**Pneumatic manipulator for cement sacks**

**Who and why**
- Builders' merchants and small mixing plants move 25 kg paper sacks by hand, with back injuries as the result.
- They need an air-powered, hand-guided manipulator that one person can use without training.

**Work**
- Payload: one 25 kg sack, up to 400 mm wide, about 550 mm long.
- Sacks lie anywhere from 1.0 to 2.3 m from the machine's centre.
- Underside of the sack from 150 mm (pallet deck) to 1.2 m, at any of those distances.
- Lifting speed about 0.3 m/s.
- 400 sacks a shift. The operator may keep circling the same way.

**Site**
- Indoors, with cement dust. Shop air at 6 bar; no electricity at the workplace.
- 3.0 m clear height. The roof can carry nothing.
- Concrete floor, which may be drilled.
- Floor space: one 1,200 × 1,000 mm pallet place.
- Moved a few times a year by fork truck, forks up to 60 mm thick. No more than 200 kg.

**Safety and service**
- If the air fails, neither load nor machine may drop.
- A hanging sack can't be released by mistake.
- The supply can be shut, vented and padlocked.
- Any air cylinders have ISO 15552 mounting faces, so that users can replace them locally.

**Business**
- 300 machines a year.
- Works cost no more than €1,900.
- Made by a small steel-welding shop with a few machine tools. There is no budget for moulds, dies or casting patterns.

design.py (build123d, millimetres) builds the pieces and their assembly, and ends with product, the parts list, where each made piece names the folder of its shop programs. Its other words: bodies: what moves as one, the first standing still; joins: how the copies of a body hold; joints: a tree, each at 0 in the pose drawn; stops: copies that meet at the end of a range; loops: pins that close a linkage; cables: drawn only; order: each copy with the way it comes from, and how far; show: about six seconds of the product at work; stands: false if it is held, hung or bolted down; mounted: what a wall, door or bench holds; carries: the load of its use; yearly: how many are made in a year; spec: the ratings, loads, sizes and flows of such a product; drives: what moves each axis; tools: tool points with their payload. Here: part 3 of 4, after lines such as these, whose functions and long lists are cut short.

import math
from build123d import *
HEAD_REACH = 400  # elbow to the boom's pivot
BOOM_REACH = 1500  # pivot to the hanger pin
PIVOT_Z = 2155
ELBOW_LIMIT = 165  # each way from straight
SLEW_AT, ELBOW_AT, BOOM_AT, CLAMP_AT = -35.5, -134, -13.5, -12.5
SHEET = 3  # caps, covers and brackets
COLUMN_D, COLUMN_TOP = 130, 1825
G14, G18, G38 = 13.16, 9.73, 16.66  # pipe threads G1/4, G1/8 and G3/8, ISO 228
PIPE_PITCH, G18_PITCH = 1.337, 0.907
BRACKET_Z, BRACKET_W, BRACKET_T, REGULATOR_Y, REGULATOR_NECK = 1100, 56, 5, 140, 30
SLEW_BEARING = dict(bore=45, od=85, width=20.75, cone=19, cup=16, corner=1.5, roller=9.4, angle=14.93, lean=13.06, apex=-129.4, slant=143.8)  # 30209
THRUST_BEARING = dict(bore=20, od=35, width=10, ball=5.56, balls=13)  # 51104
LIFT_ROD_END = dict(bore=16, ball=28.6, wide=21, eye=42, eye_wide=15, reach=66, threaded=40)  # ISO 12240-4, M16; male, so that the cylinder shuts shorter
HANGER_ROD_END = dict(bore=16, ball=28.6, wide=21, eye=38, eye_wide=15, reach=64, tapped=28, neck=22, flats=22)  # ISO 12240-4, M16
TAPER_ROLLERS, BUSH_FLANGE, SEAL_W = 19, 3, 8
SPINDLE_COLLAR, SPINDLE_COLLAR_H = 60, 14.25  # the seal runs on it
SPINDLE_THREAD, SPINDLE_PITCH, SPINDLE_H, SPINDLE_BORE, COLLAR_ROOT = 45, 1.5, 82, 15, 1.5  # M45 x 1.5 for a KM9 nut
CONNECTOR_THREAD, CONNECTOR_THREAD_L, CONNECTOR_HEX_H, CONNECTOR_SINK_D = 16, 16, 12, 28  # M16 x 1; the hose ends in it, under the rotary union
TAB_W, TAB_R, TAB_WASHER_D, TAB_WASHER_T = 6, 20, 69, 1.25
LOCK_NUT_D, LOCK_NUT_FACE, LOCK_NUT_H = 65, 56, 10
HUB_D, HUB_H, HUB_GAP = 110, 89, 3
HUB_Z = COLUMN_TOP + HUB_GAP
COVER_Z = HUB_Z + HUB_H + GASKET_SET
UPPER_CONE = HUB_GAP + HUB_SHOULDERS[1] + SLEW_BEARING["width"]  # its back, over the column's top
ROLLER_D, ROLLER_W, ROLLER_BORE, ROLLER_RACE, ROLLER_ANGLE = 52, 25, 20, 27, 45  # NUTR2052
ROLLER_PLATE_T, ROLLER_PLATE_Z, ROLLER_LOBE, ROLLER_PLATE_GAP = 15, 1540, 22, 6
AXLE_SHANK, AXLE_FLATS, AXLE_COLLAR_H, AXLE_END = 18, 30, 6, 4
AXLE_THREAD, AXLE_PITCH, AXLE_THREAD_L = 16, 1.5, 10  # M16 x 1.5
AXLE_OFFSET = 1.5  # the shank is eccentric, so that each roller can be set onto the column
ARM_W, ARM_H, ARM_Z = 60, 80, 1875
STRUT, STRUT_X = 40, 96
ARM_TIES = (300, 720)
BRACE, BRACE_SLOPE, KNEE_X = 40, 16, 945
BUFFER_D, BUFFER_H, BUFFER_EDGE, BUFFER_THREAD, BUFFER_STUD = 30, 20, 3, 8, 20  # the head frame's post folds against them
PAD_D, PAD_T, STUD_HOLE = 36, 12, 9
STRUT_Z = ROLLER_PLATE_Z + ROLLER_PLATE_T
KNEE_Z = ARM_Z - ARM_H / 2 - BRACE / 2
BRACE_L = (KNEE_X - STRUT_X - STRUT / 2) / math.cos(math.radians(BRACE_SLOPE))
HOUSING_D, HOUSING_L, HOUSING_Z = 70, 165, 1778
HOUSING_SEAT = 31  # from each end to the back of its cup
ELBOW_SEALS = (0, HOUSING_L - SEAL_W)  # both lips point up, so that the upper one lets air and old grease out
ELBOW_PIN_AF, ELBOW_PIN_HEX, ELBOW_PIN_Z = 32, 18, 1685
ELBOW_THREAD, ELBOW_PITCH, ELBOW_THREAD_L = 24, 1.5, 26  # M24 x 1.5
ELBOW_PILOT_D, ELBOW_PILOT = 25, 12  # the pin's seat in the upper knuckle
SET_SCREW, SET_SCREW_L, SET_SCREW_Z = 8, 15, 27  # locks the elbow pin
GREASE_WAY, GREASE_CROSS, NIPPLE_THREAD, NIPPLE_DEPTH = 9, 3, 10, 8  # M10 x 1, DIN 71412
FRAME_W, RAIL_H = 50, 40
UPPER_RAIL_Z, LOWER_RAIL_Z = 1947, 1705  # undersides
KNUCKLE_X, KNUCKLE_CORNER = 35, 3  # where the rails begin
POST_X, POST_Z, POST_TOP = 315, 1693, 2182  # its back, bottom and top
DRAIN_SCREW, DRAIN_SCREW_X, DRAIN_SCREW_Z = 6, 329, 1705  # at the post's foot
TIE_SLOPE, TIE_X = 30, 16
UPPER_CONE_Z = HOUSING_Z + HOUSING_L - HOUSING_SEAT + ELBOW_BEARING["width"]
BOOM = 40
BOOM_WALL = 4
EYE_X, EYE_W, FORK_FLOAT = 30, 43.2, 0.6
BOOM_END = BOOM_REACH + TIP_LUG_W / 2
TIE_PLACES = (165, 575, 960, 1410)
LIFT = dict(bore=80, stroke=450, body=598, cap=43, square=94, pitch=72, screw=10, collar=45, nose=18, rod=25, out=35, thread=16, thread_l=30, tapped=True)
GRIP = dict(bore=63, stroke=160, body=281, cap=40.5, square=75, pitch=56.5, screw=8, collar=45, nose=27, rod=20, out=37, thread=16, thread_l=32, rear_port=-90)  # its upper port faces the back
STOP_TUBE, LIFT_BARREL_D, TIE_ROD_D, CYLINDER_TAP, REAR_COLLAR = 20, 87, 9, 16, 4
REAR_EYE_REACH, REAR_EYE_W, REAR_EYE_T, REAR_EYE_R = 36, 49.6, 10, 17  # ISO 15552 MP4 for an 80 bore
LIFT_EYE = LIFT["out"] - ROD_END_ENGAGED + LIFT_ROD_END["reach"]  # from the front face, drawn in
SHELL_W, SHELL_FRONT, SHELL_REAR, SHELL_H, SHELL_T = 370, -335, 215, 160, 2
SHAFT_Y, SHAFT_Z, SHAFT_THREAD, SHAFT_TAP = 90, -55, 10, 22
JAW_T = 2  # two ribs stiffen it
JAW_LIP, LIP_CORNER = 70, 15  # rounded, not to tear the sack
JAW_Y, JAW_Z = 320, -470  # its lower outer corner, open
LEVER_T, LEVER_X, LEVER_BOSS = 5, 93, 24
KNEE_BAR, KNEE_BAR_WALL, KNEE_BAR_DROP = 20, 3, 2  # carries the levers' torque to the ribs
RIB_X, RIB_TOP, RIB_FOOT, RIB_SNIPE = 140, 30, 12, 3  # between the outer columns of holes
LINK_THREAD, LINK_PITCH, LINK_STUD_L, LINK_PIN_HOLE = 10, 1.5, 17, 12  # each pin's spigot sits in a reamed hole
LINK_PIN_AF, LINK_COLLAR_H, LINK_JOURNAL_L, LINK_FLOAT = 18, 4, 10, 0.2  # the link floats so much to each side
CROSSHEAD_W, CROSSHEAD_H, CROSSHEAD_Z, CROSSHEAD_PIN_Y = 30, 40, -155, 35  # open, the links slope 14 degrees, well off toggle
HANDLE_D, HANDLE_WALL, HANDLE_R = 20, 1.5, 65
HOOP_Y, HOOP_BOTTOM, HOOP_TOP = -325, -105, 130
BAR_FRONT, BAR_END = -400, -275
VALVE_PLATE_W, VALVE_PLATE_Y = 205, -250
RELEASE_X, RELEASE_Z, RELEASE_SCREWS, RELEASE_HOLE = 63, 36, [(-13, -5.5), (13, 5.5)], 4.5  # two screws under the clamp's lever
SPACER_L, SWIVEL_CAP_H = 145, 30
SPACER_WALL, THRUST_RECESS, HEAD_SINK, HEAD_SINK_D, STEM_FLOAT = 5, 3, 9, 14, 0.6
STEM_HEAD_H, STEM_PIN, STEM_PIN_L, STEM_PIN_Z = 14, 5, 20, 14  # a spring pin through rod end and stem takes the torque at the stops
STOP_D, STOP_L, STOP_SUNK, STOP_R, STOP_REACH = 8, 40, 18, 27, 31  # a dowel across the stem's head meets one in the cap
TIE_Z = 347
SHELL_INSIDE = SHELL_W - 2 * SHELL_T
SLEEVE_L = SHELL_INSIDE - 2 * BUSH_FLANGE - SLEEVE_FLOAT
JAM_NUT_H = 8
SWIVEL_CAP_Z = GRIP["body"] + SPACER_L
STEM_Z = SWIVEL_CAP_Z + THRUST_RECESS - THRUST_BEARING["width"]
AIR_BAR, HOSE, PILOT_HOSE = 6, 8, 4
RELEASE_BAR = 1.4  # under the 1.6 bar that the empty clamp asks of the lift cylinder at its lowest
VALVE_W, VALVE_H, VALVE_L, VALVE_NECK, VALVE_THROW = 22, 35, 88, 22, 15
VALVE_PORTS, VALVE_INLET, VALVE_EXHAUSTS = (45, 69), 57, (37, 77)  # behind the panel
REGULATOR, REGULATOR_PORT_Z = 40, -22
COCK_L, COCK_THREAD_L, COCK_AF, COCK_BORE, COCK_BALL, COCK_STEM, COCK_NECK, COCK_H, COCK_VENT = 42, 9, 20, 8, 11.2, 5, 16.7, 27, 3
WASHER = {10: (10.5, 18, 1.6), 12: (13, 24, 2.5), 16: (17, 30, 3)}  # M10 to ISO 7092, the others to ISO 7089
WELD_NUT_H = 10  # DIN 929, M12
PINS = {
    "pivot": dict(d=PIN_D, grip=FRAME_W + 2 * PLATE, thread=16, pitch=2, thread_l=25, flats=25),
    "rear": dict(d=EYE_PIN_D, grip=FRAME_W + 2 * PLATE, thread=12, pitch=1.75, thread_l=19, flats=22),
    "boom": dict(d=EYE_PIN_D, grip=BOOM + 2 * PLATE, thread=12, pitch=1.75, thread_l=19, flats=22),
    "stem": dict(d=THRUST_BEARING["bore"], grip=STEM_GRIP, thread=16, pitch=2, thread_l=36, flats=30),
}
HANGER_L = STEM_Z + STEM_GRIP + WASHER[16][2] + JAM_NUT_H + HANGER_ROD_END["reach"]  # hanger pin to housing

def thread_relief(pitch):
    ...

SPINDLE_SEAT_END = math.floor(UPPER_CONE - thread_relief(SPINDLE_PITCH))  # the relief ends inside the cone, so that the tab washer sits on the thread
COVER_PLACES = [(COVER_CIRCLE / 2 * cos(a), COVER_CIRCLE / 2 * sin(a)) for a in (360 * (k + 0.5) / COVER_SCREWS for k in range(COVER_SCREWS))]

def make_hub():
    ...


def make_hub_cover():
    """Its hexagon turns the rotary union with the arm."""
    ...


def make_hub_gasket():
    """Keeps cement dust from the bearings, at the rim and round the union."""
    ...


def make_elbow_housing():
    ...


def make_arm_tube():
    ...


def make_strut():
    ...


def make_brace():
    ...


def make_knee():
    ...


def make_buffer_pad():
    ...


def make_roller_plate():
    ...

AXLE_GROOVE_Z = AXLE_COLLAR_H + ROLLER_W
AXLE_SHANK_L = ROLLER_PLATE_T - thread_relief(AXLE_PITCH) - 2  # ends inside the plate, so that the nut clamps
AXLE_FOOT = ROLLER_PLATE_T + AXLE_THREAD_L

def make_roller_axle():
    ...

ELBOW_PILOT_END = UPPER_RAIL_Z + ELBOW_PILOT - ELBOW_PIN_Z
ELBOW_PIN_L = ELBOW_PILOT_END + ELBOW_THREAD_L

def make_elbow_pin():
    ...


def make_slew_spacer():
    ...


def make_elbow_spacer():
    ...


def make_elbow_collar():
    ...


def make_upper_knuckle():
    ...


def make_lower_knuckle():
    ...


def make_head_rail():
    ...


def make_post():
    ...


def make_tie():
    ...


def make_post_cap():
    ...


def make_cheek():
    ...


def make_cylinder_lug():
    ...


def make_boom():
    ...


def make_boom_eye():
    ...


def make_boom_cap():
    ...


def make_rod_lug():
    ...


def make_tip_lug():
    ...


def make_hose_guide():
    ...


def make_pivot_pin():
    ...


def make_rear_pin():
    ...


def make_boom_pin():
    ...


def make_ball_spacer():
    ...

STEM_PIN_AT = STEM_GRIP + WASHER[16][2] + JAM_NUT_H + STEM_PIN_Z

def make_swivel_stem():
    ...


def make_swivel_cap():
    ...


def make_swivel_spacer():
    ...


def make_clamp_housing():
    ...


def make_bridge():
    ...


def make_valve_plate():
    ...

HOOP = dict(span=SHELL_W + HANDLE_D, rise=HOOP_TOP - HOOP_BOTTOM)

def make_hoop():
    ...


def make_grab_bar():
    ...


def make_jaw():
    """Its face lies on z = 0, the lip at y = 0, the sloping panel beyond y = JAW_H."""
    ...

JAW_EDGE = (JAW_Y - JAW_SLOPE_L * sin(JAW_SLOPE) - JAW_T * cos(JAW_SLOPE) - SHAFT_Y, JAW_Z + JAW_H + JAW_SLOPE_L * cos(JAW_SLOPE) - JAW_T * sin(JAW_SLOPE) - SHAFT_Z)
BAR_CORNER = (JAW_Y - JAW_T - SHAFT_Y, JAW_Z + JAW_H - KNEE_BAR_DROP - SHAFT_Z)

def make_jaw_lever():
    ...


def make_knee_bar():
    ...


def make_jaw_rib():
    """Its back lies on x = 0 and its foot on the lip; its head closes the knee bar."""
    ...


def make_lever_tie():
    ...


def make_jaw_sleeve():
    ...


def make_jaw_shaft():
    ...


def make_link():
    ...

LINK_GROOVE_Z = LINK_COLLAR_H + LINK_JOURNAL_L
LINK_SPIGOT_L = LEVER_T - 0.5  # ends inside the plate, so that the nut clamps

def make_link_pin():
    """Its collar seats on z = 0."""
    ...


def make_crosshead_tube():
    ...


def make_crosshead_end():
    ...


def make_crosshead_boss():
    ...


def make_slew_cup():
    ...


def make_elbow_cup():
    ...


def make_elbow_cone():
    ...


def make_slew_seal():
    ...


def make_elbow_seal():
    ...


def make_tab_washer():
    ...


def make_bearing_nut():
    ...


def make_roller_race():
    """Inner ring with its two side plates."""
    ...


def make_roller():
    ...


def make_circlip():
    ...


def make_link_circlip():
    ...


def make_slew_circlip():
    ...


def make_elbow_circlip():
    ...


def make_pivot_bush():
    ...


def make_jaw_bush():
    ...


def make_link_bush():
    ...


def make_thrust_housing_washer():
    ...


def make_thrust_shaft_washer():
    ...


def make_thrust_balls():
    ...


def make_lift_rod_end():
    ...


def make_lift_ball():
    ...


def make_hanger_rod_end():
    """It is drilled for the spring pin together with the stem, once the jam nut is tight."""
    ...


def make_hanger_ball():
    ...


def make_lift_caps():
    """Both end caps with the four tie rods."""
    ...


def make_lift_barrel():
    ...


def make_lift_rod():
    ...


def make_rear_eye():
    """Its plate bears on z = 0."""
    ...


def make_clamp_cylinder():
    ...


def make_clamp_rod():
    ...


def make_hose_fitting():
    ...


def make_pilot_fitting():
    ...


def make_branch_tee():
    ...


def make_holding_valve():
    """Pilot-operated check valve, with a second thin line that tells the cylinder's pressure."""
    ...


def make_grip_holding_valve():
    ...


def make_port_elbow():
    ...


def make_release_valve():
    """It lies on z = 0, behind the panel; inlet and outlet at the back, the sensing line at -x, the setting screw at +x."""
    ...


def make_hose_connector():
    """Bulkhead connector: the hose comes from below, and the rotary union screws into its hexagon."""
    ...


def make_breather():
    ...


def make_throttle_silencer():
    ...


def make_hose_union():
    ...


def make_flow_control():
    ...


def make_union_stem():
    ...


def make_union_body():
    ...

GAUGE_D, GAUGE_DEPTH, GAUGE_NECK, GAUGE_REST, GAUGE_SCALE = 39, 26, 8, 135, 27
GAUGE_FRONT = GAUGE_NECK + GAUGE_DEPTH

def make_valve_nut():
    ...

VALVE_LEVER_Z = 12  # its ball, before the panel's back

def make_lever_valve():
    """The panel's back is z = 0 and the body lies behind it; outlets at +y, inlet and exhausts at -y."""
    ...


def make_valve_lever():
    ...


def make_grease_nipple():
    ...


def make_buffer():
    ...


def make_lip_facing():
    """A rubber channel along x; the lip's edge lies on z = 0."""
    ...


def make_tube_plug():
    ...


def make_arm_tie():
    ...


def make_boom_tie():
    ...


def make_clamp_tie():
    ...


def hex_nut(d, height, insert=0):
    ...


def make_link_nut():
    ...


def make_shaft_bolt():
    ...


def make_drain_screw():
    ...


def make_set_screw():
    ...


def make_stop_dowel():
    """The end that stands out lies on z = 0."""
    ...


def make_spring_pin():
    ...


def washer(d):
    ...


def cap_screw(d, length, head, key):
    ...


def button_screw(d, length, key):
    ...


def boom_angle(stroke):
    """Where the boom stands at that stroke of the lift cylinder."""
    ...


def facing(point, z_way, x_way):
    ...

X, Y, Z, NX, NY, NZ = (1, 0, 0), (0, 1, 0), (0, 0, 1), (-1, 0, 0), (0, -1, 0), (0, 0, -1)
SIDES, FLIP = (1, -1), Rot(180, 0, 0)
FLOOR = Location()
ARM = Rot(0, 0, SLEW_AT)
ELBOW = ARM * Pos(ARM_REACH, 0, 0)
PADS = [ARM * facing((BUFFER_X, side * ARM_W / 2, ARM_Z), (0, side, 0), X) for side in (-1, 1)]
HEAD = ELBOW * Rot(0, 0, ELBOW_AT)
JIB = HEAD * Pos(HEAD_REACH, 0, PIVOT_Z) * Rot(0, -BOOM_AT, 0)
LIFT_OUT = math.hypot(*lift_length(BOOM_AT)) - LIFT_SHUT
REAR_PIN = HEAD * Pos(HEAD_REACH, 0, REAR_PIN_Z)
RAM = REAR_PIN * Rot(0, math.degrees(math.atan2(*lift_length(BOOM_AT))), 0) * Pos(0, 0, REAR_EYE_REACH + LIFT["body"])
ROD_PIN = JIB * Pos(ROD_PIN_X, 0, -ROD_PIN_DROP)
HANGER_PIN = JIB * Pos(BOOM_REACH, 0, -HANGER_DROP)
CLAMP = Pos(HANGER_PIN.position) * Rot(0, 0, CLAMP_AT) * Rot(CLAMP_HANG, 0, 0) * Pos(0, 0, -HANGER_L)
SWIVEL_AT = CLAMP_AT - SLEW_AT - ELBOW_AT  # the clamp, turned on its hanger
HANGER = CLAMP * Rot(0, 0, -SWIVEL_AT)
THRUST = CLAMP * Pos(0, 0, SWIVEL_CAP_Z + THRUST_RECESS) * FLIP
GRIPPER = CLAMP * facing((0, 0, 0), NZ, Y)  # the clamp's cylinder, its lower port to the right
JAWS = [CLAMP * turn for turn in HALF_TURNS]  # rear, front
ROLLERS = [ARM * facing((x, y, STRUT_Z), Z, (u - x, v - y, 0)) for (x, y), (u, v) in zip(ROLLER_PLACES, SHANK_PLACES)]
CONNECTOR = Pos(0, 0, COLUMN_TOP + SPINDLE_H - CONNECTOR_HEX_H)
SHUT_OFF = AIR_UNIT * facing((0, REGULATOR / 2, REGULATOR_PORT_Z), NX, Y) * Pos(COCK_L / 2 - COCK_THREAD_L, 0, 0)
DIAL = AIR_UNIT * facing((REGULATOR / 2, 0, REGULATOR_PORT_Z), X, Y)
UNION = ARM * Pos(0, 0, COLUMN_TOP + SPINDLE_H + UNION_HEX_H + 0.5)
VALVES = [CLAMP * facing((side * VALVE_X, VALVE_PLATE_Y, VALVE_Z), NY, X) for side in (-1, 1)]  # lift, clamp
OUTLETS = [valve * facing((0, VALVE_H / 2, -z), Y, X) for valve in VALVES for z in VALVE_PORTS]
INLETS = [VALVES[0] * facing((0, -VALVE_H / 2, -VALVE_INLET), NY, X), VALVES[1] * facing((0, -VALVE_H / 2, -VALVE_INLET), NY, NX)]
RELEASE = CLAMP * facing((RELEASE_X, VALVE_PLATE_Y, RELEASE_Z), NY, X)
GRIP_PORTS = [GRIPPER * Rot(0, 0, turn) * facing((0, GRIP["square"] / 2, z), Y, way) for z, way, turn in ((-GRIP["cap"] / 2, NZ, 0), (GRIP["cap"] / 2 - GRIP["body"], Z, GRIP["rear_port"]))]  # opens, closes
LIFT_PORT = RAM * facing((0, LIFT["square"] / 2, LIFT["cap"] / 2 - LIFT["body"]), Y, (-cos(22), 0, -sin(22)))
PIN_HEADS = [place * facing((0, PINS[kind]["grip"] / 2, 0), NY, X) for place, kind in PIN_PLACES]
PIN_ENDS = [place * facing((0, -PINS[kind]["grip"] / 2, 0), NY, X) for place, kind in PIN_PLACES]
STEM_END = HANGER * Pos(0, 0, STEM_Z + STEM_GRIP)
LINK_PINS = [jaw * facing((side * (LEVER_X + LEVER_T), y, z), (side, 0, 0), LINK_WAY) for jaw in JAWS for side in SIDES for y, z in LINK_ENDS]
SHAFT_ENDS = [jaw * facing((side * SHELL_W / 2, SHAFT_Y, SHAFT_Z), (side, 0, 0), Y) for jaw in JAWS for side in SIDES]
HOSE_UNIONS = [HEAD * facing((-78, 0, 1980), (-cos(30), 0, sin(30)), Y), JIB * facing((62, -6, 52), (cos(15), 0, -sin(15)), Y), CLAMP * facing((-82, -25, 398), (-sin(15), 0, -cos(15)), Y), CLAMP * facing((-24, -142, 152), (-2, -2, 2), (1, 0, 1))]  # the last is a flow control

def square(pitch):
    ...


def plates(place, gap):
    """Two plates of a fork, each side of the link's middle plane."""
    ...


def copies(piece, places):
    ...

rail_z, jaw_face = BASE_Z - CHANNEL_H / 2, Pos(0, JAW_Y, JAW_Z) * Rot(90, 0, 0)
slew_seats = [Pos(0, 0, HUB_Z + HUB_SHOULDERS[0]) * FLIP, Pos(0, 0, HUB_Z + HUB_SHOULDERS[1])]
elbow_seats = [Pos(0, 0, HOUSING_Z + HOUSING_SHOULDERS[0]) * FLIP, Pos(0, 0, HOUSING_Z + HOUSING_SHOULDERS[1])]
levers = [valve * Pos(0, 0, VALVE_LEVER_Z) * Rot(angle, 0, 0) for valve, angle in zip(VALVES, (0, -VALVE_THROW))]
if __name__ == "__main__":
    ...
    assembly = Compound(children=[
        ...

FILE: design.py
        *copies(make_slew_cup(), slew_seats),  # Slew cup
        *copies(make_slew_circlip(), [seat * FLIP for seat in slew_seats]),  # Slew circlip
        Pos(0, 0, COLUMN_TOP + SPINDLE_COLLAR_H + SLEW_BEARING["cone"]) * make_slew_spacer(),  # Slew spacer-1
        Pos(0, 0, HUB_Z) * make_slew_seal(),  # Slew seal-1
        Pos(0, 0, COLUMN_TOP + UPPER_CONE) * make_tab_washer(),  # Tab washer-1
        Pos(0, 0, COLUMN_TOP + UPPER_CONE + TAB_WASHER_T) * make_bearing_nut(),  # Bearing nut-1
        CONNECTOR * make_hose_connector(),  # Hose connector-1
        Pos(0, 0, COLUMN_TOP + SPINDLE_H) * make_union_stem(),  # Union stem-1
        UNION * make_union_body(),  # Union body-1
        ARM * Pos(0, 0, HUB_Z) * make_hub(),  # Hub-1
        ARM * Pos(0, 0, HUB_Z + HUB_H) * make_hub_gasket(),  # Hub gasket-1
        ARM * Pos(0, 0, COVER_Z) * make_hub_cover(),  # Hub cover-1
        *copies(button_screw(5, 12, 3), [ARM * Pos(x, y, COVER_Z + SHEET) for x, y in COVER_PLACES]),  # Cover screw
        ARM * Pos(0, 0, ARM_Z) * make_arm_tube(),  # Arm tube-1
        ARM * facing((STRUT_X, 0, STRUT_Z), NX, Z) * make_strut(),  # Strut-1
        ARM * Pos(KNEE_X, 0, KNEE_Z) * Rot(0, -BRACE_SLOPE, 0) * Pos(-BRACE_L, 0, 0) * make_brace(),  # Brace-1
        ARM * Pos(KNEE_X, 0, KNEE_Z) * make_knee(),  # Knee-1
        ARM * Pos(0, 0, ROLLER_PLATE_Z) * make_roller_plate(),  # Roller plate-1
        *copies(make_roller_axle(), ROLLERS),  # Roller axle
        *copies(hex_nut(AXLE_THREAD, JAM_NUT_H), [roller * Pos(AXLE_OFFSET, 0, -ROLLER_PLATE_T) * FLIP for roller in ROLLERS]),  # Axle nut
        *copies(make_roller_race(), [roller * Pos(0, 0, AXLE_COLLAR_H) for roller in ROLLERS]),  # Roller race
        *copies(make_roller(), [roller * Pos(0, 0, AXLE_COLLAR_H) for roller in ROLLERS]),  # Roller
        *copies(make_circlip(), [roller * Pos(0, 0, AXLE_GROOVE_Z + 0.05) for roller in ROLLERS]),  # Circlip
        ELBOW * Pos(0, 0, HOUSING_Z) * make_elbow_housing(),  # Elbow housing-1
        *copies(make_buffer_pad(), PADS),  # Buffer pad
        *copies(make_buffer(), [pad * Pos(0, 0, PAD_T) for pad in PADS]),  # Buffer
        *copies(make_arm_tie(), [ARM * facing((x, 0, ARM_Z), X, Y) for x in ARM_TIES]),  # Arm tie
        *copies(make_elbow_cup(), [ELBOW * seat for seat in elbow_seats]),  # Elbow cup
        *copies(make_elbow_circlip(), [ELBOW * seat * FLIP for seat in elbow_seats]),  # Elbow circlip
        *copies(make_elbow_cone(), [ELBOW * seat for seat in elbow_seats]),  # Elbow cone
        *copies(make_elbow_seal(), [ELBOW * Pos(0, 0, HOUSING_Z + z) for z in ELBOW_SEALS]),  # Elbow seal
        HEAD * Pos(0, 0, HOUSING_Z + HOUSING_SEAT) * make_elbow_spacer(),  # Elbow spacer-1
        HEAD * Pos(0, 0, UPPER_CONE_Z) * make_elbow_collar(),  # Elbow collar-1
        HEAD * Pos(0, 0, ELBOW_PIN_Z) * make_elbow_pin(),  # Elbow pin-1
        HEAD * Pos(0, 0, ELBOW_PIN_Z) * FLIP * make_grease_nipple(),  # Grease nipple-1
        HEAD * Pos(0, 0, UPPER_RAIL_Z) * make_upper_knuckle(),  # Upper knuckle-1
        HEAD * Pos(0, 0, LOWER_RAIL_Z) * make_lower_knuckle(),  # Lower knuckle-1
        *copies(make_head_rail(), [HEAD * Pos(KNUCKLE_X, 0, z + RAIL_H / 2) for z in (UPPER_RAIL_Z, LOWER_RAIL_Z)]),  # Head rail
        HEAD * facing((POST_X + FRAME_W / 2, 0, POST_Z), NX, Z) * make_post(),  # Post-1
        *copies(make_post_cap(), [HEAD * Pos(POST_X + FRAME_W / 2, 0, z) for z in (POST_TOP, POST_Z - SHEET)]),  # Post cap
        HEAD * Pos(TIE_X, 0, UPPER_RAIL_Z + RAIL_H) * Rot(0, -TIE_SLOPE, 0) * make_tie(),  # Tie-1
        *copies(make_cheek(), plates(HEAD * Pos(HEAD_REACH, 0, PIVOT_Z), FRAME_W)),  # Cheek
        *copies(make_cylinder_lug(), plates(REAR_PIN, FRAME_W)),  # Cylinder lug
        HEAD * facing((0, -ELBOW_THREAD / 2 - SET_SCREW_L, UPPER_RAIL_Z + SET_SCREW_Z), NY, X) * make_set_screw(),  # Set screw-1
        HEAD * facing((DRAIN_SCREW_X, FRAME_W / 2, DRAIN_SCREW_Z), Y, X) * make_drain_screw(),  # Drain screw-1
        PIN_HEADS[0] * make_pivot_pin(),  # Pivot pin-1
        PIN_HEADS[1] * make_rear_pin(),  # Rear pin-1
        *copies(make_boom_pin(), PIN_HEADS[2:]),  # Boom pin
        *copies(washer(16), [PIN_ENDS[0], STEM_END]),  # Washer M16
        PIN_ENDS[0] * Pos(0, 0, WASHER[16][2]) * hex_nut(16, 14.8, 4.8),  # Locknut M16-1
        JIB * facing((0, EYE_W / 2, 0), NY, X) * make_boom_eye(),  # Boom eye-1
        *copies(make_pivot_bush(), [JIB * facing((0, side * EYE_W / 2, 0), (0, side, 0), X) for side in SIDES] + [CLAMP * Pos(0, 0, SWIVEL_CAP_Z + SWIVEL_CAP_H)]),  # Pivot bush
        JIB * Pos(EYE_X, 0, 0) * make_boom(),  # Boom-1
        JIB * facing((BOOM_END, 0, 0), X, Y) * make_boom_cap(),  # Boom cap-1
        *copies(make_rod_lug(), plates(ROD_PIN, BOOM)),  # Rod lug
        *copies(make_tip_lug(), plates(HANGER_PIN, BOOM)),  # Tip lug
        JIB * facing((BOOM_REACH, SHEET + 2 * BOOM_WALL - BOOM / 2, BOOM / 2), NY, X) * make_hose_guide(),  # Hose guide-1
        *copies(make_ball_spacer(), [pin * facing((0, side * HANGER_ROD_END["wide"] / 2, 0), (0, side, 0), X) for pin in (ROD_PIN, HANGER_PIN) for side in SIDES]),  # Ball spacer
        *copies(make_boom_tie(), [JIB * facing((x, 0, 0), X, Y) for x in TIE_PLACES]),  # Boom tie
        *copies(make_hose_union(), HOSE_UNIONS[:3]),  # Hose union
        HOSE_UNIONS[3] * make_flow_control(),  # Flow control-1
        RAM * make_lift_caps(),  # Lift cylinder caps-1
        RAM * make_lift_barrel(),  # Lift cylinder barrel-1
        RAM * Pos(0, 0, LIFT_OUT) * make_lift_rod(),  # Lift cylinder rod-1
        RAM * Pos(0, 0, -LIFT["body"]) * make_rear_eye(),  # Rear eye-1
        *copies(cap_screw(10, 25, 16, 8), [RAM * corner * Pos(0, 0, -LIFT["body"] - REAR_EYE_T) * FLIP for corner in square(LIFT["pitch"])]),  # Eye screw
        LIFT_PORT * make_holding_valve(),  # Holding valve-1
        RAM * facing((0, LIFT["square"] / 2, -LIFT["cap"] / 2), Y, X) * make_breather(),  # Breather-1
        RAM * Pos(0, 0, LIFT_OUT + LIFT["out"]) * hex_nut(16, JAM_NUT_H),  # Lift jam nut-1
        RAM * Pos(0, 0, LIFT_OUT + LIFT_EYE) * make_lift_rod_end(),  # Lift rod end-1
        ROD_PIN * make_lift_ball(),  # Lift ball-1
        HANGER_PIN * make_hanger_ball(),  # Hanger ball-1
        HANGER * Pos(0, 0, HANGER_L) * make_hanger_rod_end(),  # Hanger rod end-1
        STEM_END * Pos(0, 0, WASHER[16][2]) * hex_nut(16, JAM_NUT_H),  # Stem nut-1
        HANGER * Pos(0, 0, STEM_Z) * make_swivel_stem(),  # Swivel stem-1
        HANGER * facing((0, STEM_PIN_L / 2, STEM_Z + STEM_PIN_AT), Y, X) * make_spring_pin(),  # Spring pin-1
        *copies(make_stop_dowel(), [HANGER * facing((0, STOP_REACH, STEM_Z - STEM_HEAD_H / 2), NY, X), CLAMP * Pos(0, STOP_R, SWIVEL_CAP_Z + STOP_SUNK - STOP_L)]),  # Stop dowel
        HANGER * Pos(0, 0, STEM_Z) * make_thrust_shaft_washer(),  # Thrust shaft washer-1
        THRUST * Pos(0, 0, THRUST_BEARING["width"] / 2) * make_thrust_balls(),  # Thrust balls-1
        THRUST * make_thrust_housing_washer(),  # Thrust housing washer-1
        CLAMP * Pos(0, 0, SWIVEL_CAP_Z) * make_swivel_cap(),  # Swivel cap-1
        CLAMP * Pos(0, 0, GRIP["body"]) * make_swivel_spacer(),  # Swivel spacer-1
        *copies(cap_screw(8, 180, 13, 6), [CLAMP * corner * Pos(0, 0, SWIVEL_CAP_Z + SWIVEL_CAP_H - HEAD_SINK) for corner in square(GRIP["pitch"])]),  # Swivel screw
        CLAMP * Pos(0, 0, TIE_Z) * make_clamp_tie(),  # Clamp tie-1
        GRIPPER * make_clamp_cylinder(),  # Clamp cylinder-1
        GRIPPER * make_clamp_rod(),  # Clamp cylinder rod-1
        GRIP_PORTS[0] * make_port_elbow(),  # Port elbow-1
        GRIP_PORTS[1] * make_grip_holding_valve(),  # Grip holding valve-1
        *copies(cap_screw(8, 20, 13, 6), [CLAMP * corner * Pos(0, 0, -SHELL_T - SHEET) * FLIP for corner in square(GRIP["pitch"])]),  # Cylinder screw
        CLAMP * make_clamp_housing(),  # Clamp housing-1
        CLAMP * facing((0, 0, -SHELL_T), Z, Y) * make_bridge(),  # Bridge-1
        CLAMP * facing((0, VALVE_PLATE_Y, 0), NY, X) * make_valve_plate(),  # Valve plate-1
        CLAMP * facing((0, HOOP_Y, HOOP_BOTTOM), NY, X) * make_hoop(),  # Hoop-1
        CLAMP * facing((0, BAR_END, -SHELL_T - HANDLE_D / 2), Z, NX) * make_grab_bar(),  # Grab bar-1
        *copies(make_tube_plug(), [CLAMP * Pos(side * HOOP["span"] / 2, HOOP_Y, HOOP_BOTTOM) * FLIP for side in SIDES]),  # Tube plug
        VALVES[0] * make_lever_valve(),  # Lift valve-1
        VALVES[1] * make_lever_valve(),  # Clamp valve-1
        levers[0] * make_valve_lever(),  # Lift lever-1
        levers[1] * make_valve_lever(),  # Clamp lever-1
        *copies(make_valve_nut(), [valve * Pos(0, 0, SHELL_T) for valve in VALVES]),  # Valve nut
        *copies(make_hose_fitting(), [OUTLETS[0], OUTLETS[2], OUTLETS[3]]),  # Hose fitting
        OUTLETS[1] * make_pilot_fitting(),  # Pilot fitting-1
        INLETS[0] * make_branch_tee(),  # Branch tee-1
        RELEASE * make_release_valve(),  # Release valve-1
        *copies(button_screw(4, 8, 2.5), [RELEASE * Pos(x, y, SHELL_T) for x, y in RELEASE_SCREWS]),  # Valve screw
        *copies(make_throttle_silencer(), [valve * facing((0, -VALVE_H / 2, -z), NY, X) for valve in VALVES for z in VALVE_EXHAUSTS]),  # Throttle silencer
        CLAMP * Pos(0, 0, -GRIP["out"]) * FLIP * hex_nut(16, JAM_NUT_H),  # Crosshead nut-1
        CLAMP * Pos(0, 0, CROSSHEAD_Z + CROSSHEAD_H / 2) * make_crosshead_boss(),  # Crosshead boss-1
        CLAMP * Pos(0, 0, CROSSHEAD_Z) * make_crosshead_tube(),  # Crosshead tube-1
        *copies(make_crosshead_end(), [jaw * facing((LEVER_X, 0, CROSSHEAD_Z), X, Y) for jaw in JAWS]),  # Crosshead end
        *copies(make_jaw(), [jaw * jaw_face for jaw in JAWS]),  # Jaw
        *copies(make_lip_facing(), [jaw * jaw_face * Pos(0, JAW_T / 2, JAW_LIP) for jaw in JAWS]),  # Lip facing
        *copies(make_jaw_lever(), [jaw * facing((x, SHAFT_Y, SHAFT_Z), X, Y) for jaw in JAWS for x in (LEVER_X, -LEVER_X - LEVER_T)]),  # Jaw lever
        *copies(make_knee_bar(), [jaw * Pos(-RIB_X, SHAFT_Y + BAR_CORNER[0] - KNEE_BAR / 2, SHAFT_Z + BAR_CORNER[1] - KNEE_BAR / 2) for jaw in JAWS]),  # Knee bar
        *copies(make_jaw_rib(), [jaw * facing((x, JAW_Y - JAW_T, JAW_Z + JAW_T), NX, NY) for jaw in JAWS for x in (RIB_X + LEVER_T, -RIB_X)]),  # Jaw rib

        *copies(make_lever_tie(), [jaw * facing((0, SHAFT_Y + JAW_EDGE[0], SHAFT_Z + JAW_EDGE[1]), NY, X) for jaw in JAWS]),  # Lever tie
        *copies(make_jaw_sleeve(), [jaw * facing((-SLEEVE_L / 2, SHAFT_Y, SHAFT_Z), X, Y) for jaw in JAWS]),  # Jaw sleeve
        *copies(make_jaw_bush(), [end * Pos(0, 0, (SLEEVE_L - SHELL_W) / 2) for end in SHAFT_ENDS]),  # Jaw bush
        *copies(make_jaw_shaft(), [jaw * facing((-SHELL_INSIDE / 2, SHAFT_Y, SHAFT_Z), X, Y) for jaw in JAWS]),  # Jaw shaft
        *copies(make_shaft_bolt(), SHAFT_ENDS),  # Shaft bolt
        *copies(make_link(), [pin * Pos(0, 0, LINK_COLLAR_H + LINK_FLOAT + BUSH_FLANGE) for pin in LINK_PINS[::2]]),  # Link
        *copies(make_link_bush(), [pin * Pos(0, 0, LINK_COLLAR_H + LINK_FLOAT + BUSH_FLANGE) * FLIP for pin in LINK_PINS]),  # Link bush
        *copies(washer(10), [pin * Pos(0, 0, LINK_GROOVE_Z - WASHER[10][2]) for pin in LINK_PINS]),  # Link washer
        *copies(make_link_circlip(), [pin * Pos(0, 0, LINK_GROOVE_Z + 0.05) for pin in LINK_PINS]),  # Link circlip
        *copies(make_link_pin(), LINK_PINS),  # Link pin
        *copies(make_link_nut(), [pin * Pos(0, 0, -LEVER_T) * FLIP for pin in LINK_PINS]),  # Link nut
    ])


# ================================================================ the product
def at(frame, *point):
    return list((frame * Pos(*point)).position)


def way(frame, direction):
    return list(((frame * Pos(*direction)).position - frame.position).normalized())


def each(name, *numbers):
    return [f"{name}-{n}" for n in numbers]


def every(name, count):
    return each(name, *range(1, count + 1))


def first(*names):
    return [f"{name}-1" for name in names]


def made(material, finish, *names):
    return {name: {"folder": name.lower().replace(" ", "_"), "material": material, "finish": finish} for name in names}


def bought(name, material, finish, grams, *threads, **more):
    return {"bought": name, "material": material, "finish": finish, "grams": grams, **({"threads": list(threads)} if threads else {}), **more}


def thread(male, d, pitch, start, end):
    return {"male": male, "d": d, "pitch": pitch, "from": list(start), "to": list(end)}


def male(d, pitch=PIPE_PITCH, length=7):
    return thread(True, d, pitch, (0, 0, 0), (0, 0, -length))


def cylinder_threads(body, cap, square, pitch, screw, rear_port=0, **_):
    ends = [thread(False, screw, 1.25 if screw == 8 else 1.5, (x * pitch / 2, y * pitch / 2, z), (x * pitch / 2, y * pitch / 2, z + deep)) for x in SIDES for y in SIDES for z, deep in ((0, -CYLINDER_TAP), (-body, CYLINDER_TAP))]
    return ends + [thread(False, G38, PIPE_PITCH, *[at(Rot(0, 0, turn), 0, y, z) for y in (square / 2, square / 2 - 10)]) for z, turn in ((-cap / 2, 0), (cap / 2 - body, rear_port))]


def rod_thread(sizes, pitch):
    inside = sizes.get("tapped", False)
    return thread(not inside, sizes["thread"], pitch, (0, 0, sizes["out"]), (0, 0, sizes["out"] + (-1 if inside else 1) * sizes["thread_l"]))


def shank_thread(bore, reach, threaded=0, tapped=0, **_):
    return thread(not tapped, bore, 2, (0, 0, -reach), (0, 0, (threaded or tapped) - reach))


VALVE_THREADS = [thread(True, VALVE_NECK, 1, (0, 0, 0), (0, 0, VALVE_LEVER_Z))] + [
    thread(False, d, pitch, (0, side * VALVE_H / 2, -z), (0, side * (VALVE_H / 2 - 9), -z))
    for side, depths, d, pitch in ((1, VALVE_PORTS, G14, PIPE_PITCH), (-1, [VALVE_INLET], G14, PIPE_PITCH), (-1, VALVE_EXHAUSTS, G18, G18_PITCH)) for z in depths]
REGULATOR_THREADS = [
    thread(True, REGULATOR_NECK, 1.5, (0, 0, 0), (0, 0, 12)), thread(False, G18, G18_PITCH, (REGULATOR / 2, 0, REGULATOR_PORT_Z), (REGULATOR / 2 - 9, 0, REGULATOR_PORT_Z)),
    *[thread(False, G14, PIPE_PITCH, (0, side * REGULATOR / 2, REGULATOR_PORT_Z), (0, side * (REGULATOR / 2 - 10), REGULATOR_PORT_Z)) for side in SIDES]]

BLUE, BEARING_STEEL, BRONZE = "#1f3fd8 paint", "bearing steel 100Cr6", "sintered bronze SINT-A50, oil-soaked"
LIFT_CYLINDER = "tie-rod air cylinder 80 x 450 with 20 mm stop tube, rod tapped M16, cushioned, 3016 N at 6 bar"
CLAMP_CYLINDER = "ISO air cylinder 63 x 160, cushioned, 1870 N at 6 bar"
LIFT_VALVE = "hand lever air valve 5/3, G1/4, exhaust centre, spring-centred, 8 bar"
CLAMP_VALVE = "hand lever air valve 5/2, G1/4, detented, 8 bar"
ROTARY_UNION = "rotary push-in union G1/4, 8 mm tube, on ball bearings, 10 bar"
COCK = "lockable venting ball valve 3/2, G1/4, male to female, T handle, 15 bar"
GAUGE = "back-entry pressure gauge 40, 0 to 10 bar, G1/8"
TRACK_ROLLER = "yoke track roller bearing NUTR2052, 20 x 52 x 25"
BEARING_30209, BEARING_32006 = "taper roller bearing 30209, 45 x 85 x 20.75", "taper roller bearing 32006, 30 x 55 x 17"
BEARING_51104 = "thrust ball bearing 51104, 20 x 35 x 10"
MALE_ROD_END, FEMALE_ROD_END = "rod end M16, male, right-hand, bore 16, 23.2 kN", "female rod end M16, right-hand, bore 16, 28.5 kN"

pieces = {
    **made("mild steel S235", BLUE, "End rail", "Side rail", "Runner", "Cross member", "Foot", "Foot cap", "Column seat", "Seat web", "Foot flange", "Gusset",
           "Regulator bracket", "Hub cover", "Arm tube", "Strut", "Brace", "Knee", "Roller plate", "Buffer pad", "Head rail", "Post", "Post cap", "Tie", "Cheek",
           "Cylinder lug", "Boom cap", "Rod lug", "Tip lug", "Hose guide", "Clamp housing", "Bridge", "Valve plate", "Hoop", "Grab bar", "Crosshead boss", "Crosshead tube",
           "Crosshead end", "Jaw", "Jaw lever", "Knee bar", "Jaw rib", "Lever tie", "Jaw sleeve", "Link"),
    **made("structural steel S355", BLUE, "Column", "Track sleeve", "Spindle", "Hub", "Elbow housing", "Upper knuckle", "Lower knuckle", "Boom eye", "Boom"),
    **made("structural steel S355", "blackened steel", "Slew spacer", "Elbow spacer", "Elbow collar"),
    **made("structural steel S355", "zinc steel", "Ball spacer"),
    **made("steel C45", BLUE, "Elbow pin"),
    **made("steel C45", "blackened steel", "Roller axle", "Pivot pin", "Rear pin", "Boom pin", "Jaw shaft"),
    **made("rubber NBR", "black rubber", "Hub gasket"),
    **made("steel C45", "zinc steel", "Link pin", "Swivel stem"),
    **made("aluminium 6061-T6", "#6f7275 anodised aluminium", "Swivel cap"),
    **made("aluminium 6063-T6", "#ebe7e8 anodised aluminium", "Swivel spacer"),
    "Lift cylinder caps": bought(LIFT_CYLINDER, "aluminium", "black paint", 2640, *cylinder_threads(**LIFT)),
    "Lift cylinder barrel": bought(LIFT_CYLINDER, "aluminium", "#7f8b8b anodised aluminium", 1275),
    "Lift cylinder rod": bought(LIFT_CYLINDER, "chromed steel C45", "chrome", 2530, rod_thread(LIFT, 2)),
    "Rear eye": bought("rear eye ISO 15552 MP4 for an 80 mm air cylinder, bushed, bore 16", "aluminium", "black paint", 350),
    "Clamp cylinder": bought(CLAMP_CYLINDER, "aluminium", "#ebe7e8 anodised aluminium", 1830, *cylinder_threads(**GRIP)),
    "Clamp cylinder rod": bought(CLAMP_CYLINDER, "chromed steel C45", "chrome", 820, rod_thread(GRIP, 1.5)),
    "Slew cup": bought(BEARING_30209, BEARING_STEEL, "ground steel", 158),
    "Slew cone": bought(BEARING_30209, BEARING_STEEL, "ground steel", 322),
    "Elbow cup": bought(BEARING_32006, BEARING_STEEL, "ground steel", 56),
    "Elbow cone": bought(BEARING_32006, BEARING_STEEL, "ground steel", 114),
    "Thrust housing washer": bought(BEARING_51104, BEARING_STEEL, "ground steel", 14.4),
    "Thrust balls": bought(BEARING_51104, BEARING_STEEL, "bright steel", 9.8),
    "Thrust shaft washer": bought(BEARING_51104, BEARING_STEEL, "ground steel", 14.8),
    "Roller race": bought(TRACK_ROLLER, BEARING_STEEL, "blackened steel", 75),
    "Roller": bought(TRACK_ROLLER, BEARING_STEEL, "blackened steel", 245),
    "Slew seal": bought("rotary shaft seal 60 x 85 x 8, type AS, nbr", "rubber", "black rubber", 48),
    "Elbow seal": bought("rotary shaft seal 38 x 55 x 8, type AS, nbr", "rubber", "black rubber", 20),
    "Tab washer": bought("tab washer MB9, DIN 5406", "steel", "bright steel", 15),
    "Bearing nut": bought("bearing lock nut KM9, M45 x 1.5, DIN 981", "steel", "bright steel", 120, thread(False, SPINDLE_THREAD, SPINDLE_PITCH, (0, 0, 0), (0, 0, LOCK_NUT_H))),
    "Circlip": bought("shaft circlip DIN 471 20 x 1.2, groove 19 x 1.3", "spring steel", "blackened spring steel", 1.3, flexible=True),
    "Link circlip": bought("shaft circlip DIN 471 10 x 1, groove 9.6 x 1.1", "spring steel", "blackened spring steel", 0.34, flexible=True),
    "Slew circlip": bought("bore circlip DIN 472 85 x 3, groove 88.5 x 3.15", "spring steel", "blackened spring steel", 33, flexible=True),
    "Elbow circlip": bought("bore circlip DIN 472 55 x 2, groove 58 x 2.15", "spring steel", "blackened spring steel", 10, flexible=True),
    "Pivot bush": bought("flanged sintered bush 20 x 26 x 20, flange 32 x 3", BRONZE, "bronze", 34),
    "Jaw bush": bought("flanged sintered bush 16 x 22 x 16, flange 28 x 3", BRONZE, "bronze", 23.6),
    "Link bush": bought("flanged sintered bush 10 x 16 x 8, flange 22 x 3", BRONZE, "bronze", 10),
    "Lift rod end": bought(MALE_ROD_END, "zinc steel", "zinc steel", 157, shank_thread(**LIFT_ROD_END)),
    "Lift ball": bought(MALE_ROD_END, "bearing steel", "chrome", 53),
    "Hanger rod end": bought(FEMALE_ROD_END, "zinc steel", "zinc steel", 157, shank_thread(**HANGER_ROD_END)),
    "Hanger ball": bought(FEMALE_ROD_END, "bearing steel", "chrome", 53),
    "Regulator": bought("air filter-regulator G1/4, 40 micron, 0.5 to 8.5 bar, relieving, with backflow", "aluminium", "dark grey paint", 220, *REGULATOR_THREADS),
    "Regulator nut": bought("panel nut M30 x 1.5", "acetal (POM)", "black plastic", 3, thread(False, REGULATOR_NECK, 1.5, (0, 0, 0), (0, 0, 5))),
    "Gauge stem": bought(GAUGE, "brass", "brass", 23, male(G18, G18_PITCH, 8)),
    "Gauge case": bought(GAUGE, "mild steel S235", "black paint", 47),
    "Gauge dial": bought(GAUGE, "aluminium", "white paint", 1.5),
    "Gauge pointer": bought(GAUGE, "aluminium", "black paint", 0.15),
    "Cock": bought(COCK, "brass", "nickel", 62, *[thread(side < 0, G14, PIPE_PITCH, (side * COCK_L / 2, 0, 0), (side * (COCK_L / 2 - COCK_THREAD_L), 0, 0)) for side in SIDES]),
    "Cock handle": bought(COCK, "aluminium", "red", 7),
    "Coupling plug": bought("quick coupling plug DN 7.2, G1/4", "brass", "nickel", 18, male(G14)),
    "Union stem": bought(ROTARY_UNION, "brass", "nickel", 25, male(G14)),
    "Union body": bought(ROTARY_UNION, "aluminium", "black anodised aluminium", 25),
    "Hose elbow": bought("push-in elbow G1/4, 8 mm tube, 10 bar", "brass", "black plastic", 24, male(G14)),
    "Hose connector": bought("push-in bulkhead connector M16 x 1, G1/4 female, 8 mm tube, 10 bar", "brass", "nickel", 34, male(CONNECTOR_THREAD, 1, CONNECTOR_THREAD_L),
                             thread(False, G14, PIPE_PITCH, (0, 0, CONNECTOR_HEX_H), (0, 0, CONNECTOR_HEX_H - 10))),
    "Port elbow": bought("push-in double banjo G3/8, 8 and 4 mm tube, 10 bar", "brass", "black plastic", 55, male(G38)),
    "Branch tee": bought("push-in branch tee G1/4, 8 mm tube, 10 bar", "brass", "black plastic", 28, male(G14)),
    "Hose fitting": bought("push-in pneumatic fitting G1/4, 8 mm tube, straight, 10 bar", "brass", "nickel", 23, male(G14)),
    "Pilot fitting": bought("push-in pneumatic fitting G1/4, 4 mm tube, straight, 10 bar", "brass", "nickel", 19, male(G14)),
    "Hose union": bought("push-in straight union, 8 mm tube, 10 bar", "pbt", "black plastic", 7),
    "Flow control": bought("in-line one-way flow control valve, push-in, 8 mm tube, 10 bar", "pbt", "black plastic", 24),
    "Holding valve": bought("pilot-operated check valve G3/8, 8 mm tube, 4 mm pilot, with a 0.3 mm gauge port and manual bleed, 10 bar", "brass", "nickel", 80, male(G38)),
    "Grip holding valve": bought("pilot-operated check valve G3/8, 8 mm tube, 4 mm pilot, with manual bleed, 10 bar", "brass", "black plastic", 75, male(G38)),
    "Release valve": bought(f"air-piloted valve 2/2, normally open, with free return flow, pilot adjustable and set to {RELEASE_BAR} bar, 8 mm tube, 10 bar", "aluminium", "black paint", 110,
                            *[thread(False, 4, 0.7, (x, y, 0), (x, y, -8)) for x, y in RELEASE_SCREWS]),
    "Breather": bought("exhaust throttle with silencer G3/8", "brass", "nickel", 30, male(G38, length=6)),
    "Throttle silencer": bought("exhaust throttle with silencer G1/8", "brass", "brass", 14, male(G18, G18_PITCH, 6)),
    "Lift valve": bought(LIFT_VALVE, "aluminium", "black paint", 190, *VALVE_THREADS),
    "Lift lever": bought(LIFT_VALVE, "steel", "black plastic", 25),
    "Clamp valve": bought(CLAMP_VALVE, "aluminium", "black paint", 180, *VALVE_THREADS),
    "Clamp lever": bought(CLAMP_VALVE, "steel", "black plastic", 25),
    "Valve nut": bought("panel nut M22 x 1", "steel", "blackened steel", 10, thread(False, VALVE_NECK, 1, (0, 0, 0), (0, 0, 5))),
    "Grease nipple": bought("grease nipple M10x1, DIN 71412 A, straight", "zinc steel", "zinc steel", 6, male(NIPPLE_THREAD, 1, 5.5)),
    "Buffer": bought("rubber stop buffer 30 x 20, M8 x 20 stud", "rubber", "black rubber", 35, male(BUFFER_THREAD, 1.25, BUFFER_STUD)),
    "Grommet": bought("push-fit rubber grommet for a 16 mm hole, 16 x 12, 4 mm panel", "rubber", "black rubber", 1.5),
    "Lip facing": bought("ribbed rubber edge channel 10 x 18 for 2 mm sheet, NR, 60 Shore A, 490 long", "rubber", "black rubber", 85),
    "Tube plug": bought("tube end plug or cap, plug for tube dia. 20 x 1-2", "polyethylene", "blue plastic", 1.5, flexible=True),  # its 0.9 mm ribs fold back in the tube
    "Arm tie": bought("blue nylon cable tie 4.8 x 370, drawn round a rectangular tube", "pa66", "#1f3fd8 plastic", 2.6),
    "Boom tie": bought("blue nylon cable tie 4.8 x 200, drawn round a square tube", "pa66", "#1f3fd8 plastic", 1.5),
    "Clamp tie": bought("black nylon cable tie 4.8 x 370, drawn round a square tube", "pa66", "black plastic", 2.6),
    "Weld nut": bought("hexagon weld nut M12, DIN 929, unplated", "mild steel S235", BLUE, 15, thread(False, 12, 1.75, (0, 0, 0), (0, 0, WELD_NUT_H))),
    "Stop dowel": bought("hardened dowel pin 8 m6 x 40, steel, ISO 8734", "bearing steel", "ground steel", 15.7),
    "Spring pin": bought("slotted spring pin ISO 8752 5 x 20, heavy duty, 17.54 kN", "spring steel", "blackened spring steel", 1.8),
    "Link washer": bought("small washer M10, ISO 7092, 10.5 x 18 x 1.6", "zinc steel", "zinc steel", 2.1),
    "Link nut": bought("serrated flange nut M10, class 8, zinc plated, DIN 6923", "steel, class 8", "zinc steel", 12, thread(False, LINK_THREAD, LINK_PITCH, (0, 0, 0), (0, 0, 10))),
    "Shaft bolt": bought("serrated hex flange bolt M10 x 20, class 8.8, zinc plated, DIN 6921", "steel, class 8.8", "zinc steel", 27.6, male(SHAFT_THREAD, 1.5, 20)),
    "Drain screw": bought("hex flange bolt M6 x 10, class 8.8, zinc plated, DIN 6921", "steel, class 8.8", "zinc steel", 7.4, male(DRAIN_SCREW, 1, 10)),
    "Set screw": bought("socket set screw M8 x 12 with a brass tip", "alloy steel 12.9", "blackened steel", 4, male(SET_SCREW, 1.25, 12)),
    **{name: {"bought": size} for name, size in {
        "Base bolt": "ISO4017 M12x40", "Earth bolt": "ISO4017 M12x20", "Cover screw": "ISO7380 M5x12", "Valve screw": "ISO7380 M4x8", "Eye screw": "ISO4762 M10x25", "Swivel screw": "ISO4762 M8x180",
        "Cylinder screw": "ISO4762 M8x20", "Washer M12": "ISO7089 M12", "Washer M16": "ISO7089 M16", "Locknut M12": "ISO7040 M12",
        "Locknut M16": "ISO7040 M16", "Axle nut": "ISO4035 M16x1.5", "Lift jam nut": "ISO4035 M16", "Stem nut": "ISO4035 M16", "Crosshead nut": "ISO4035 M16x1.5"}.items()},
}
for name, (d, pitch, shoulder, end) in {
    "Spindle": (SPINDLE_THREAD, SPINDLE_PITCH, SPINDLE_SEAT_END, SPINDLE_H), "Elbow pin": (ELBOW_THREAD, ELBOW_PITCH, ELBOW_PILOT_END, ELBOW_PIN_L),
    **{name: (pin["thread"], pin["pitch"], pin["grip"], pin["grip"] + pin["thread_l"]) for name, pin in zip(("Pivot pin", "Rear pin", "Boom pin", "Swivel stem"), PINS.values())},
}.items():
    pieces[name]["threads"] = [thread(True, d, pitch, (0, 0, shoulder + thread_relief(pitch)), (0, 0, end))]
pieces["Upper knuckle"]["threads"] = [thread(False, ELBOW_THREAD, ELBOW_PITCH, (0, 0, ELBOW_PILOT + 2), (0, 0, RAIL_H)), thread(False, SET_SCREW, 1.25, (0, -FRAME_W / 2, SET_SCREW_Z), (0, -ELBOW_THREAD / 2, SET_SCREW_Z))]
pieces["Roller axle"]["threads"] = [thread(True, AXLE_THREAD, AXLE_PITCH, (AXLE_OFFSET, 0, -AXLE_SHANK_L - thread_relief(AXLE_PITCH)), (AXLE_OFFSET, 0, -AXLE_FOOT))]
pieces["Link pin"]["threads"] = [thread(True, LINK_THREAD, LINK_PITCH, (0, 0, -LINK_SPIGOT_L - thread_relief(LINK_PITCH)), (0, 0, -LINK_STUD_L))]

LINK_PIVOT = ("Link pin", "Link nut", "Link washer", "Link circlip")
bodies = {
    "base": [],
    "arm": first("Hub", "Hub gasket", "Hub cover", "Arm tube", "Strut", "Brace", "Knee", "Roller plate", "Elbow housing", "Slew seal", "Union body") + every("Cover screw", 4)
    + [c for name in ("Slew cup", "Slew circlip", "Elbow circlip", "Roller axle", "Axle nut", "Roller race", "Circlip", "Elbow cup", "Elbow seal", "Buffer pad", "Buffer", "Arm tie") for c in every(name, 2)],
    "near roller": ["Roller-1"],
    "far roller": ["Roller-2"],
    "head": first("Elbow spacer", "Elbow collar", "Elbow pin", "Grease nipple", "Upper knuckle", "Lower knuckle", "Post", "Tie", "Set screw", "Drain screw", "Hose union")
    + first("Pivot pin", "Washer M16", "Locknut M16", "Rear pin", "Locknut M12") + ["Washer M12-10"] + [c for name in ("Elbow cone", "Head rail", "Post cap", "Cheek", "Cylinder lug") for c in every(name, 2)],
    "boom": first("Boom", "Boom eye", "Boom cap", "Hose guide", "Lift ball", "Hanger ball") + every("Boom tie", len(TIE_PLACES)) + every("Ball spacer", 4)
    + each("Washer M12", 11, 12) + each("Locknut M12", 2, 3) + ["Hose union-2"] + [c for name in ("Pivot bush", "Rod lug", "Tip lug", "Boom pin") for c in every(name, 2)],
    "lift cylinder": first("Lift cylinder caps", "Lift cylinder barrel", "Rear eye", "Holding valve", "Breather") + every("Eye screw", 4),
    "lift rod": first("Lift cylinder rod", "Lift jam nut", "Lift rod end"),
    "hanger": first("Hanger rod end", "Stem nut", "Swivel stem", "Spring pin", "Stop dowel", "Thrust shaft washer") + ["Washer M16-2"],
    "clamp": first("Clamp housing", "Bridge", "Valve plate", "Hoop", "Grab bar", "Clamp cylinder", "Swivel cap", "Swivel spacer", "Clamp tie", "Thrust housing washer", "Lift valve", "Clamp valve", "Pilot fitting", "Branch tee", "Flow control")
    + first("Port elbow", "Grip holding valve", "Release valve") + ["Pivot bush-3", "Stop dowel-2", "Hose elbow-2", "Hose union-3"] + every("Hose fitting", 3)
    + [c for name in ("Valve screw", "Tube plug", "Valve nut", "Jaw shaft") for c in every(name, 2)]
    + [c for name in ("Swivel screw", "Cylinder screw", "Throttle silencer", "Shaft bolt") for c in every(name, 4)],
    "crosshead": first("Clamp cylinder rod", "Crosshead nut", "Crosshead boss", "Crosshead tube") + every("Crosshead end", 2) + [c for piece in LINK_PIVOT for c in each(piece, 1, 3, 5, 7)],
    **{name: [f"{piece}-{k}" for piece in ("Jaw", "Lip facing", "Knee bar", "Lever tie", "Jaw sleeve")] + [c for piece in ("Jaw lever", "Jaw rib", "Jaw bush") for c in each(piece, 2 * k - 1, 2 * k)]
       + [c for piece in LINK_PIVOT for c in each(piece, 4 * k - 2, 4 * k)]
       for k, name in ((1, "rear jaw"), (2, "front jaw"))},
    **{f"link {k}": each("Link", k) + each("Link bush", 2 * k - 1, 2 * k) for k in range(1, 5)},
    "lift lever": ["Lift lever-1"],
    "clamp lever": ["Clamp lever-1"],
    "thrust cage": ["Thrust balls-1"],
    "pointer": ["Gauge pointer-1"],
    "supply cock": ["Cock handle-1"],
}


def joined(how, *pairs):
    """Each copy of the first list to each of the second."""
    return [[a, b, how] for these, those in pairs for a in these for b in those]


# All welds are MIG fillet or butt welds.
joins = joined(
    "weld",
    (every("End rail", 2), every("Side rail", 2) + every("Runner", 2)), (every("Runner", 2) + every("Seat web", 2), ["Column seat-1"]), (every("Runner", 2), every("Seat web", 2)),
    (every("Weld nut", 4), ["Column seat-1"]), (each("Weld nut", 5, 8), ["Runner-1"]), (each("Weld nut", 6, 7), ["Runner-2"]), (["Weld nut-9"], ["End rail-1"]),
    (each("Cross member", 1, 4), ["Side rail-1", "Runner-1"]), (each("Cross member", 2, 3), ["Side rail-2", "Runner-2"]),
    (each("Foot", 1, 2), ["End rail-1"]), (each("Foot", 3, 4), ["End rail-2"]), (each("Foot", 1, 4), ["Side rail-1"]), (each("Foot", 2, 3), ["Side rail-2"]),
    *[(each("Foot", k), each("Foot cap", k)) for k in range(1, 5)],
    (["Column-1"], first("Foot flange", "Track sleeve", "Regulator bracket") + every("Gusset", 4)), (["Foot flange-1"], every("Gusset", 4)), (["Track sleeve-1"], ["Spindle-1"]),
    (["Arm tube-1"], first("Hub", "Elbow housing", "Strut", "Knee") + every("Buffer pad", 2)), (["Knee-1"], first("Elbow housing", "Brace")), (["Strut-1"], first("Brace", "Roller plate")),
    (["Post-1"], every("Head rail", 2) + every("Post cap", 2) + every("Cheek", 2) + every("Cylinder lug", 2) + ["Tie-1"]),
    (["Upper knuckle-1"], first("Head rail", "Tie")), (["Head rail-1"], ["Tie-1"]), (["Lower knuckle-1"], ["Head rail-2"]),
    (["Boom-1"], first("Boom eye", "Boom cap", "Hose guide") + every("Rod lug", 2) + every("Tip lug", 2)),
    (["Clamp housing-1"], first("Bridge", "Valve plate", "Hoop", "Grab bar")), (["Hoop-1"], ["Valve plate-1"]),
    (["Crosshead tube-1"], ["Crosshead boss-1"] + every("Crosshead end", 2)),
    *[(each("Jaw lever", 2 * k - 1, 2 * k), each("Jaw", k) + each("Jaw sleeve", k) + each("Lever tie", k) + each("Knee bar", k)) for k in (1, 2)],
    *[(each("Jaw rib", 2 * k - 1, 2 * k), each("Jaw", k) + each("Knee bar", k)) for k in (1, 2)], *[(each("Knee bar", k), each("Jaw", k)) for k in (1, 2)],
) + joined(
    "press",
    (["Hub-1"], every("Slew cup", 2) + ["Slew seal-1"]), (["Elbow housing-1"], every("Elbow cup", 2) + every("Elbow seal", 2)),
    (["Boom eye-1"], every("Pivot bush", 2)), (["Swivel cap-1"], ["Pivot bush-3", "Stop dowel-2"]), (["Swivel stem-1"], first("Stop dowel", "Spring pin")), (["Hoop-1"], every("Tube plug", 2)),
    *[(each("Jaw sleeve", k), each("Jaw bush", 2 * k - 1, 2 * k)) for k in (1, 2)], *[(each("Link", k), each("Link bush", 2 * k - 1, 2 * k)) for k in range(1, 5)],
) + joined("snap", (["Grommet-1"], ["Column-1"])) + joined("glue", *[(each("Lip facing", k), each("Jaw", k)) for k in (1, 2)]) + joined(
    "tie",  # cable ties, which ratchet shut
    (every("Arm tie", len(ARM_TIES)), ["Arm tube-1"]), (every("Boom tie", len(TIE_PLACES)), ["Boom-1"]), (["Clamp tie-1"], ["Swivel spacer-1"]),
)


def hinge(name, on, moves, frame, axis, point=(0, 0, 0), **more):
    return {"name": name, "type": "hinge", "on": on, "moves": moves, "at": at(frame, *point), "axis": way(frame, axis), **more}


LIFT_TRAVEL = [math.trunc(10 * (boom_angle(stroke) - BOOM_AT)) / 10 for stroke in (0, LIFT["stroke"])]  # the cylinder's cushioned ends are the stops
ROD_END_TILT = 12
STOP_ANGLE = math.ceil(10 * math.degrees(math.asin(STOP_D / STOP_R))) / 10  # the two dowels meet so far short of half a turn
SWIVEL_TRAVEL = [round(angle - SWIVEL_AT, 1) for angle in (STOP_ANGLE, 360 - STOP_ANGLE)]
ELBOW_TRAVEL = [-ELBOW_LIMIT - ELBOW_AT, ELBOW_LIMIT - ELBOW_AT]
LINK_MIDDLE = (0, 0, LINK_COLLAR_H + LINK_JOURNAL_L / 2)
JAW_OF_LINK = {1: "rear jaw", 2: "rear jaw", 3: "front jaw", 4: "front jaw"}
joints = [
    hinge("slew", "base", "arm", ARM, Z, (0, 0, ARM_Z)),
    hinge("near roller", "arm", "near roller", ROLLERS[0], Z, (0, 0, AXLE_COLLAR_H + ROLLER_W / 2)),
    hinge("far roller", "arm", "far roller", ROLLERS[1], Z, (0, 0, AXLE_COLLAR_H + ROLLER_W / 2)),
    hinge("elbow", "arm", "head", ELBOW, Z, (0, 0, ARM_Z), range=ELBOW_TRAVEL),
    hinge("lift", "head", "boom", JIB, NY, range=LIFT_TRAVEL),
    hinge("cylinder pivot", "head", "lift cylinder", REAR_PIN, NY),
    {**hinge("lift stroke", "lift cylinder", "lift rod", RAM, Z), "type": "slide", "range": [-LIFT_OUT, LIFT["stroke"] - LIFT_OUT]},
    # The clamp can swing further about its pin than the lift asks of it
    {**hinge("hang", "boom", "hanger", HANGER_PIN, NY), "type": "ball", "range": {"turn": [-LIFT_TRAVEL[1], -LIFT_TRAVEL[0]], "tilt": [-ROD_END_TILT, ROD_END_TILT], "lean": [-ROD_END_TILT, ROD_END_TILT]}, "holds_by": "load"},
    hinge("swivel", "hanger", "clamp", CLAMP, Z, (0, 0, SWIVEL_CAP_Z), range=SWIVEL_TRAVEL, holds_by="hand"),
    hinge("thrust cage", "clamp", "thrust cage", CLAMP, Z, (0, 0, STEM_Z + THRUST_BEARING["width"] / 2)),
    {**hinge("grip", "clamp", "crosshead", CLAMP, NZ), "type": "slide", "range": [0, GRIP["stroke"]]},
    hinge("rear jaw", "clamp", "rear jaw", JAWS[0], NX, (0, SHAFT_Y, SHAFT_Z)),
    hinge("front jaw", "clamp", "front jaw", JAWS[1], NX, (0, SHAFT_Y, SHAFT_Z)),
    *[hinge(f"link {k}", jaw, f"link {k}", LINK_PINS[2 * k - 1], Z, LINK_MIDDLE) for k, jaw in JAW_OF_LINK.items()],
    hinge("lift lever", "clamp", "lift lever", VALVES[0], NX, (0, 0, VALVE_LEVER_Z), range=[-VALVE_THROW, VALVE_THROW], holds_by=first("Lift valve", "Lift lever")),  # it keeps no setting: the valve's spring centres it
    hinge("clamp lever", "clamp", "clamp lever", VALVES[1], X, (0, 0, VALVE_LEVER_Z), range=[0, 2 * VALVE_THROW], holds_by=first("Clamp valve", "Clamp lever")),
    hinge("pointer", "base", "pointer", DIAL, NZ, (0, 0, GAUGE_FRONT), range=[-GAUGE_SCALE * AIR_BAR, GAUGE_SCALE * (10 - AIR_BAR)], holds_by="load"),
    hinge("supply cock", "base", "supply cock", SHUT_OFF, NZ, range=[0, 90], holds_by=first("Cock", "Cock handle")),
]


def put(names, frame=FLOOR, side=Z, travel=100):
    return {"put": [names] if isinstance(names, str) else names, "from": way(frame, side), "travel": travel}


def led(names, frame, *moves):
    """Put in by several straight moves, given from its place outward."""
    return {"put": [names] if isinstance(names, str) else names, "path": [list((frame * Pos(*move)).position - frame.position) for move in moves]}


def group(name, start, *steps):
    return {"group": name, "steps": [{"put": [start] if isinstance(start, str) else start}, *steps]}


def pinned(pin, washer_copy, nut, frame):
    return [put(pin, frame, Y, 110), put(washer_copy, frame, NY, 40), put(nut, frame, NY, 40)]


def link_pins(*numbers):
    """Each goes in from outside, and its nut from inside."""
    return [step for n in numbers for step in (put(f"Link pin-{n}", LINK_PINS[n - 1], Z, 25), put(f"Link nut-{n}", LINK_PINS[n - 1], NZ, 20))]


def jaw_group(k):
    frame, (right, left) = JAWS[k - 1], each("Jaw lever", 2 * k - 1, 2 * k)
    return group(
        f"jaw {k}", f"Jaw sleeve-{k}", put(right, frame, X, 120), put(left, frame, NX, 120), put(f"Lever tie-{k}", frame, Y, 120),
        put(f"Knee bar-{k}", frame, NZ, 40), put(f"Jaw rib-{2 * k - 1}", frame, X, 30), put(f"Jaw rib-{2 * k}", frame, NX, 30), put(f"Jaw-{k}", frame, Y, 150),
        *link_pins(4 * k - 2, 4 * k), put(f"Lip facing-{k}", frame, NY, 20),
        put(f"Jaw bush-{2 * k - 1}", frame, X, 30), put(f"Jaw bush-{2 * k}", frame, NX, 30), put(f"Jaw shaft-{k}", frame, X, 400))


PIVOT_SIDES = (((1, 2, 7, 8), 1), ((3, 4, 5, 6), -1))
# The screws in both cylinders' end caps go in with medium threadlocker; the link pins' nuts are tightened to 25 N m.
# A key turns each roller axle until its roller touches, and holds it while the nut is locked. The feet are shimmed until the column stands plumb.
order = [
    group("runner 1", "Runner-1", put(each("Weld nut", 5, 8), side=NX, travel=40)), group("runner 2", "Runner-2", put(each("Weld nut", 6, 7), side=X, travel=40)),
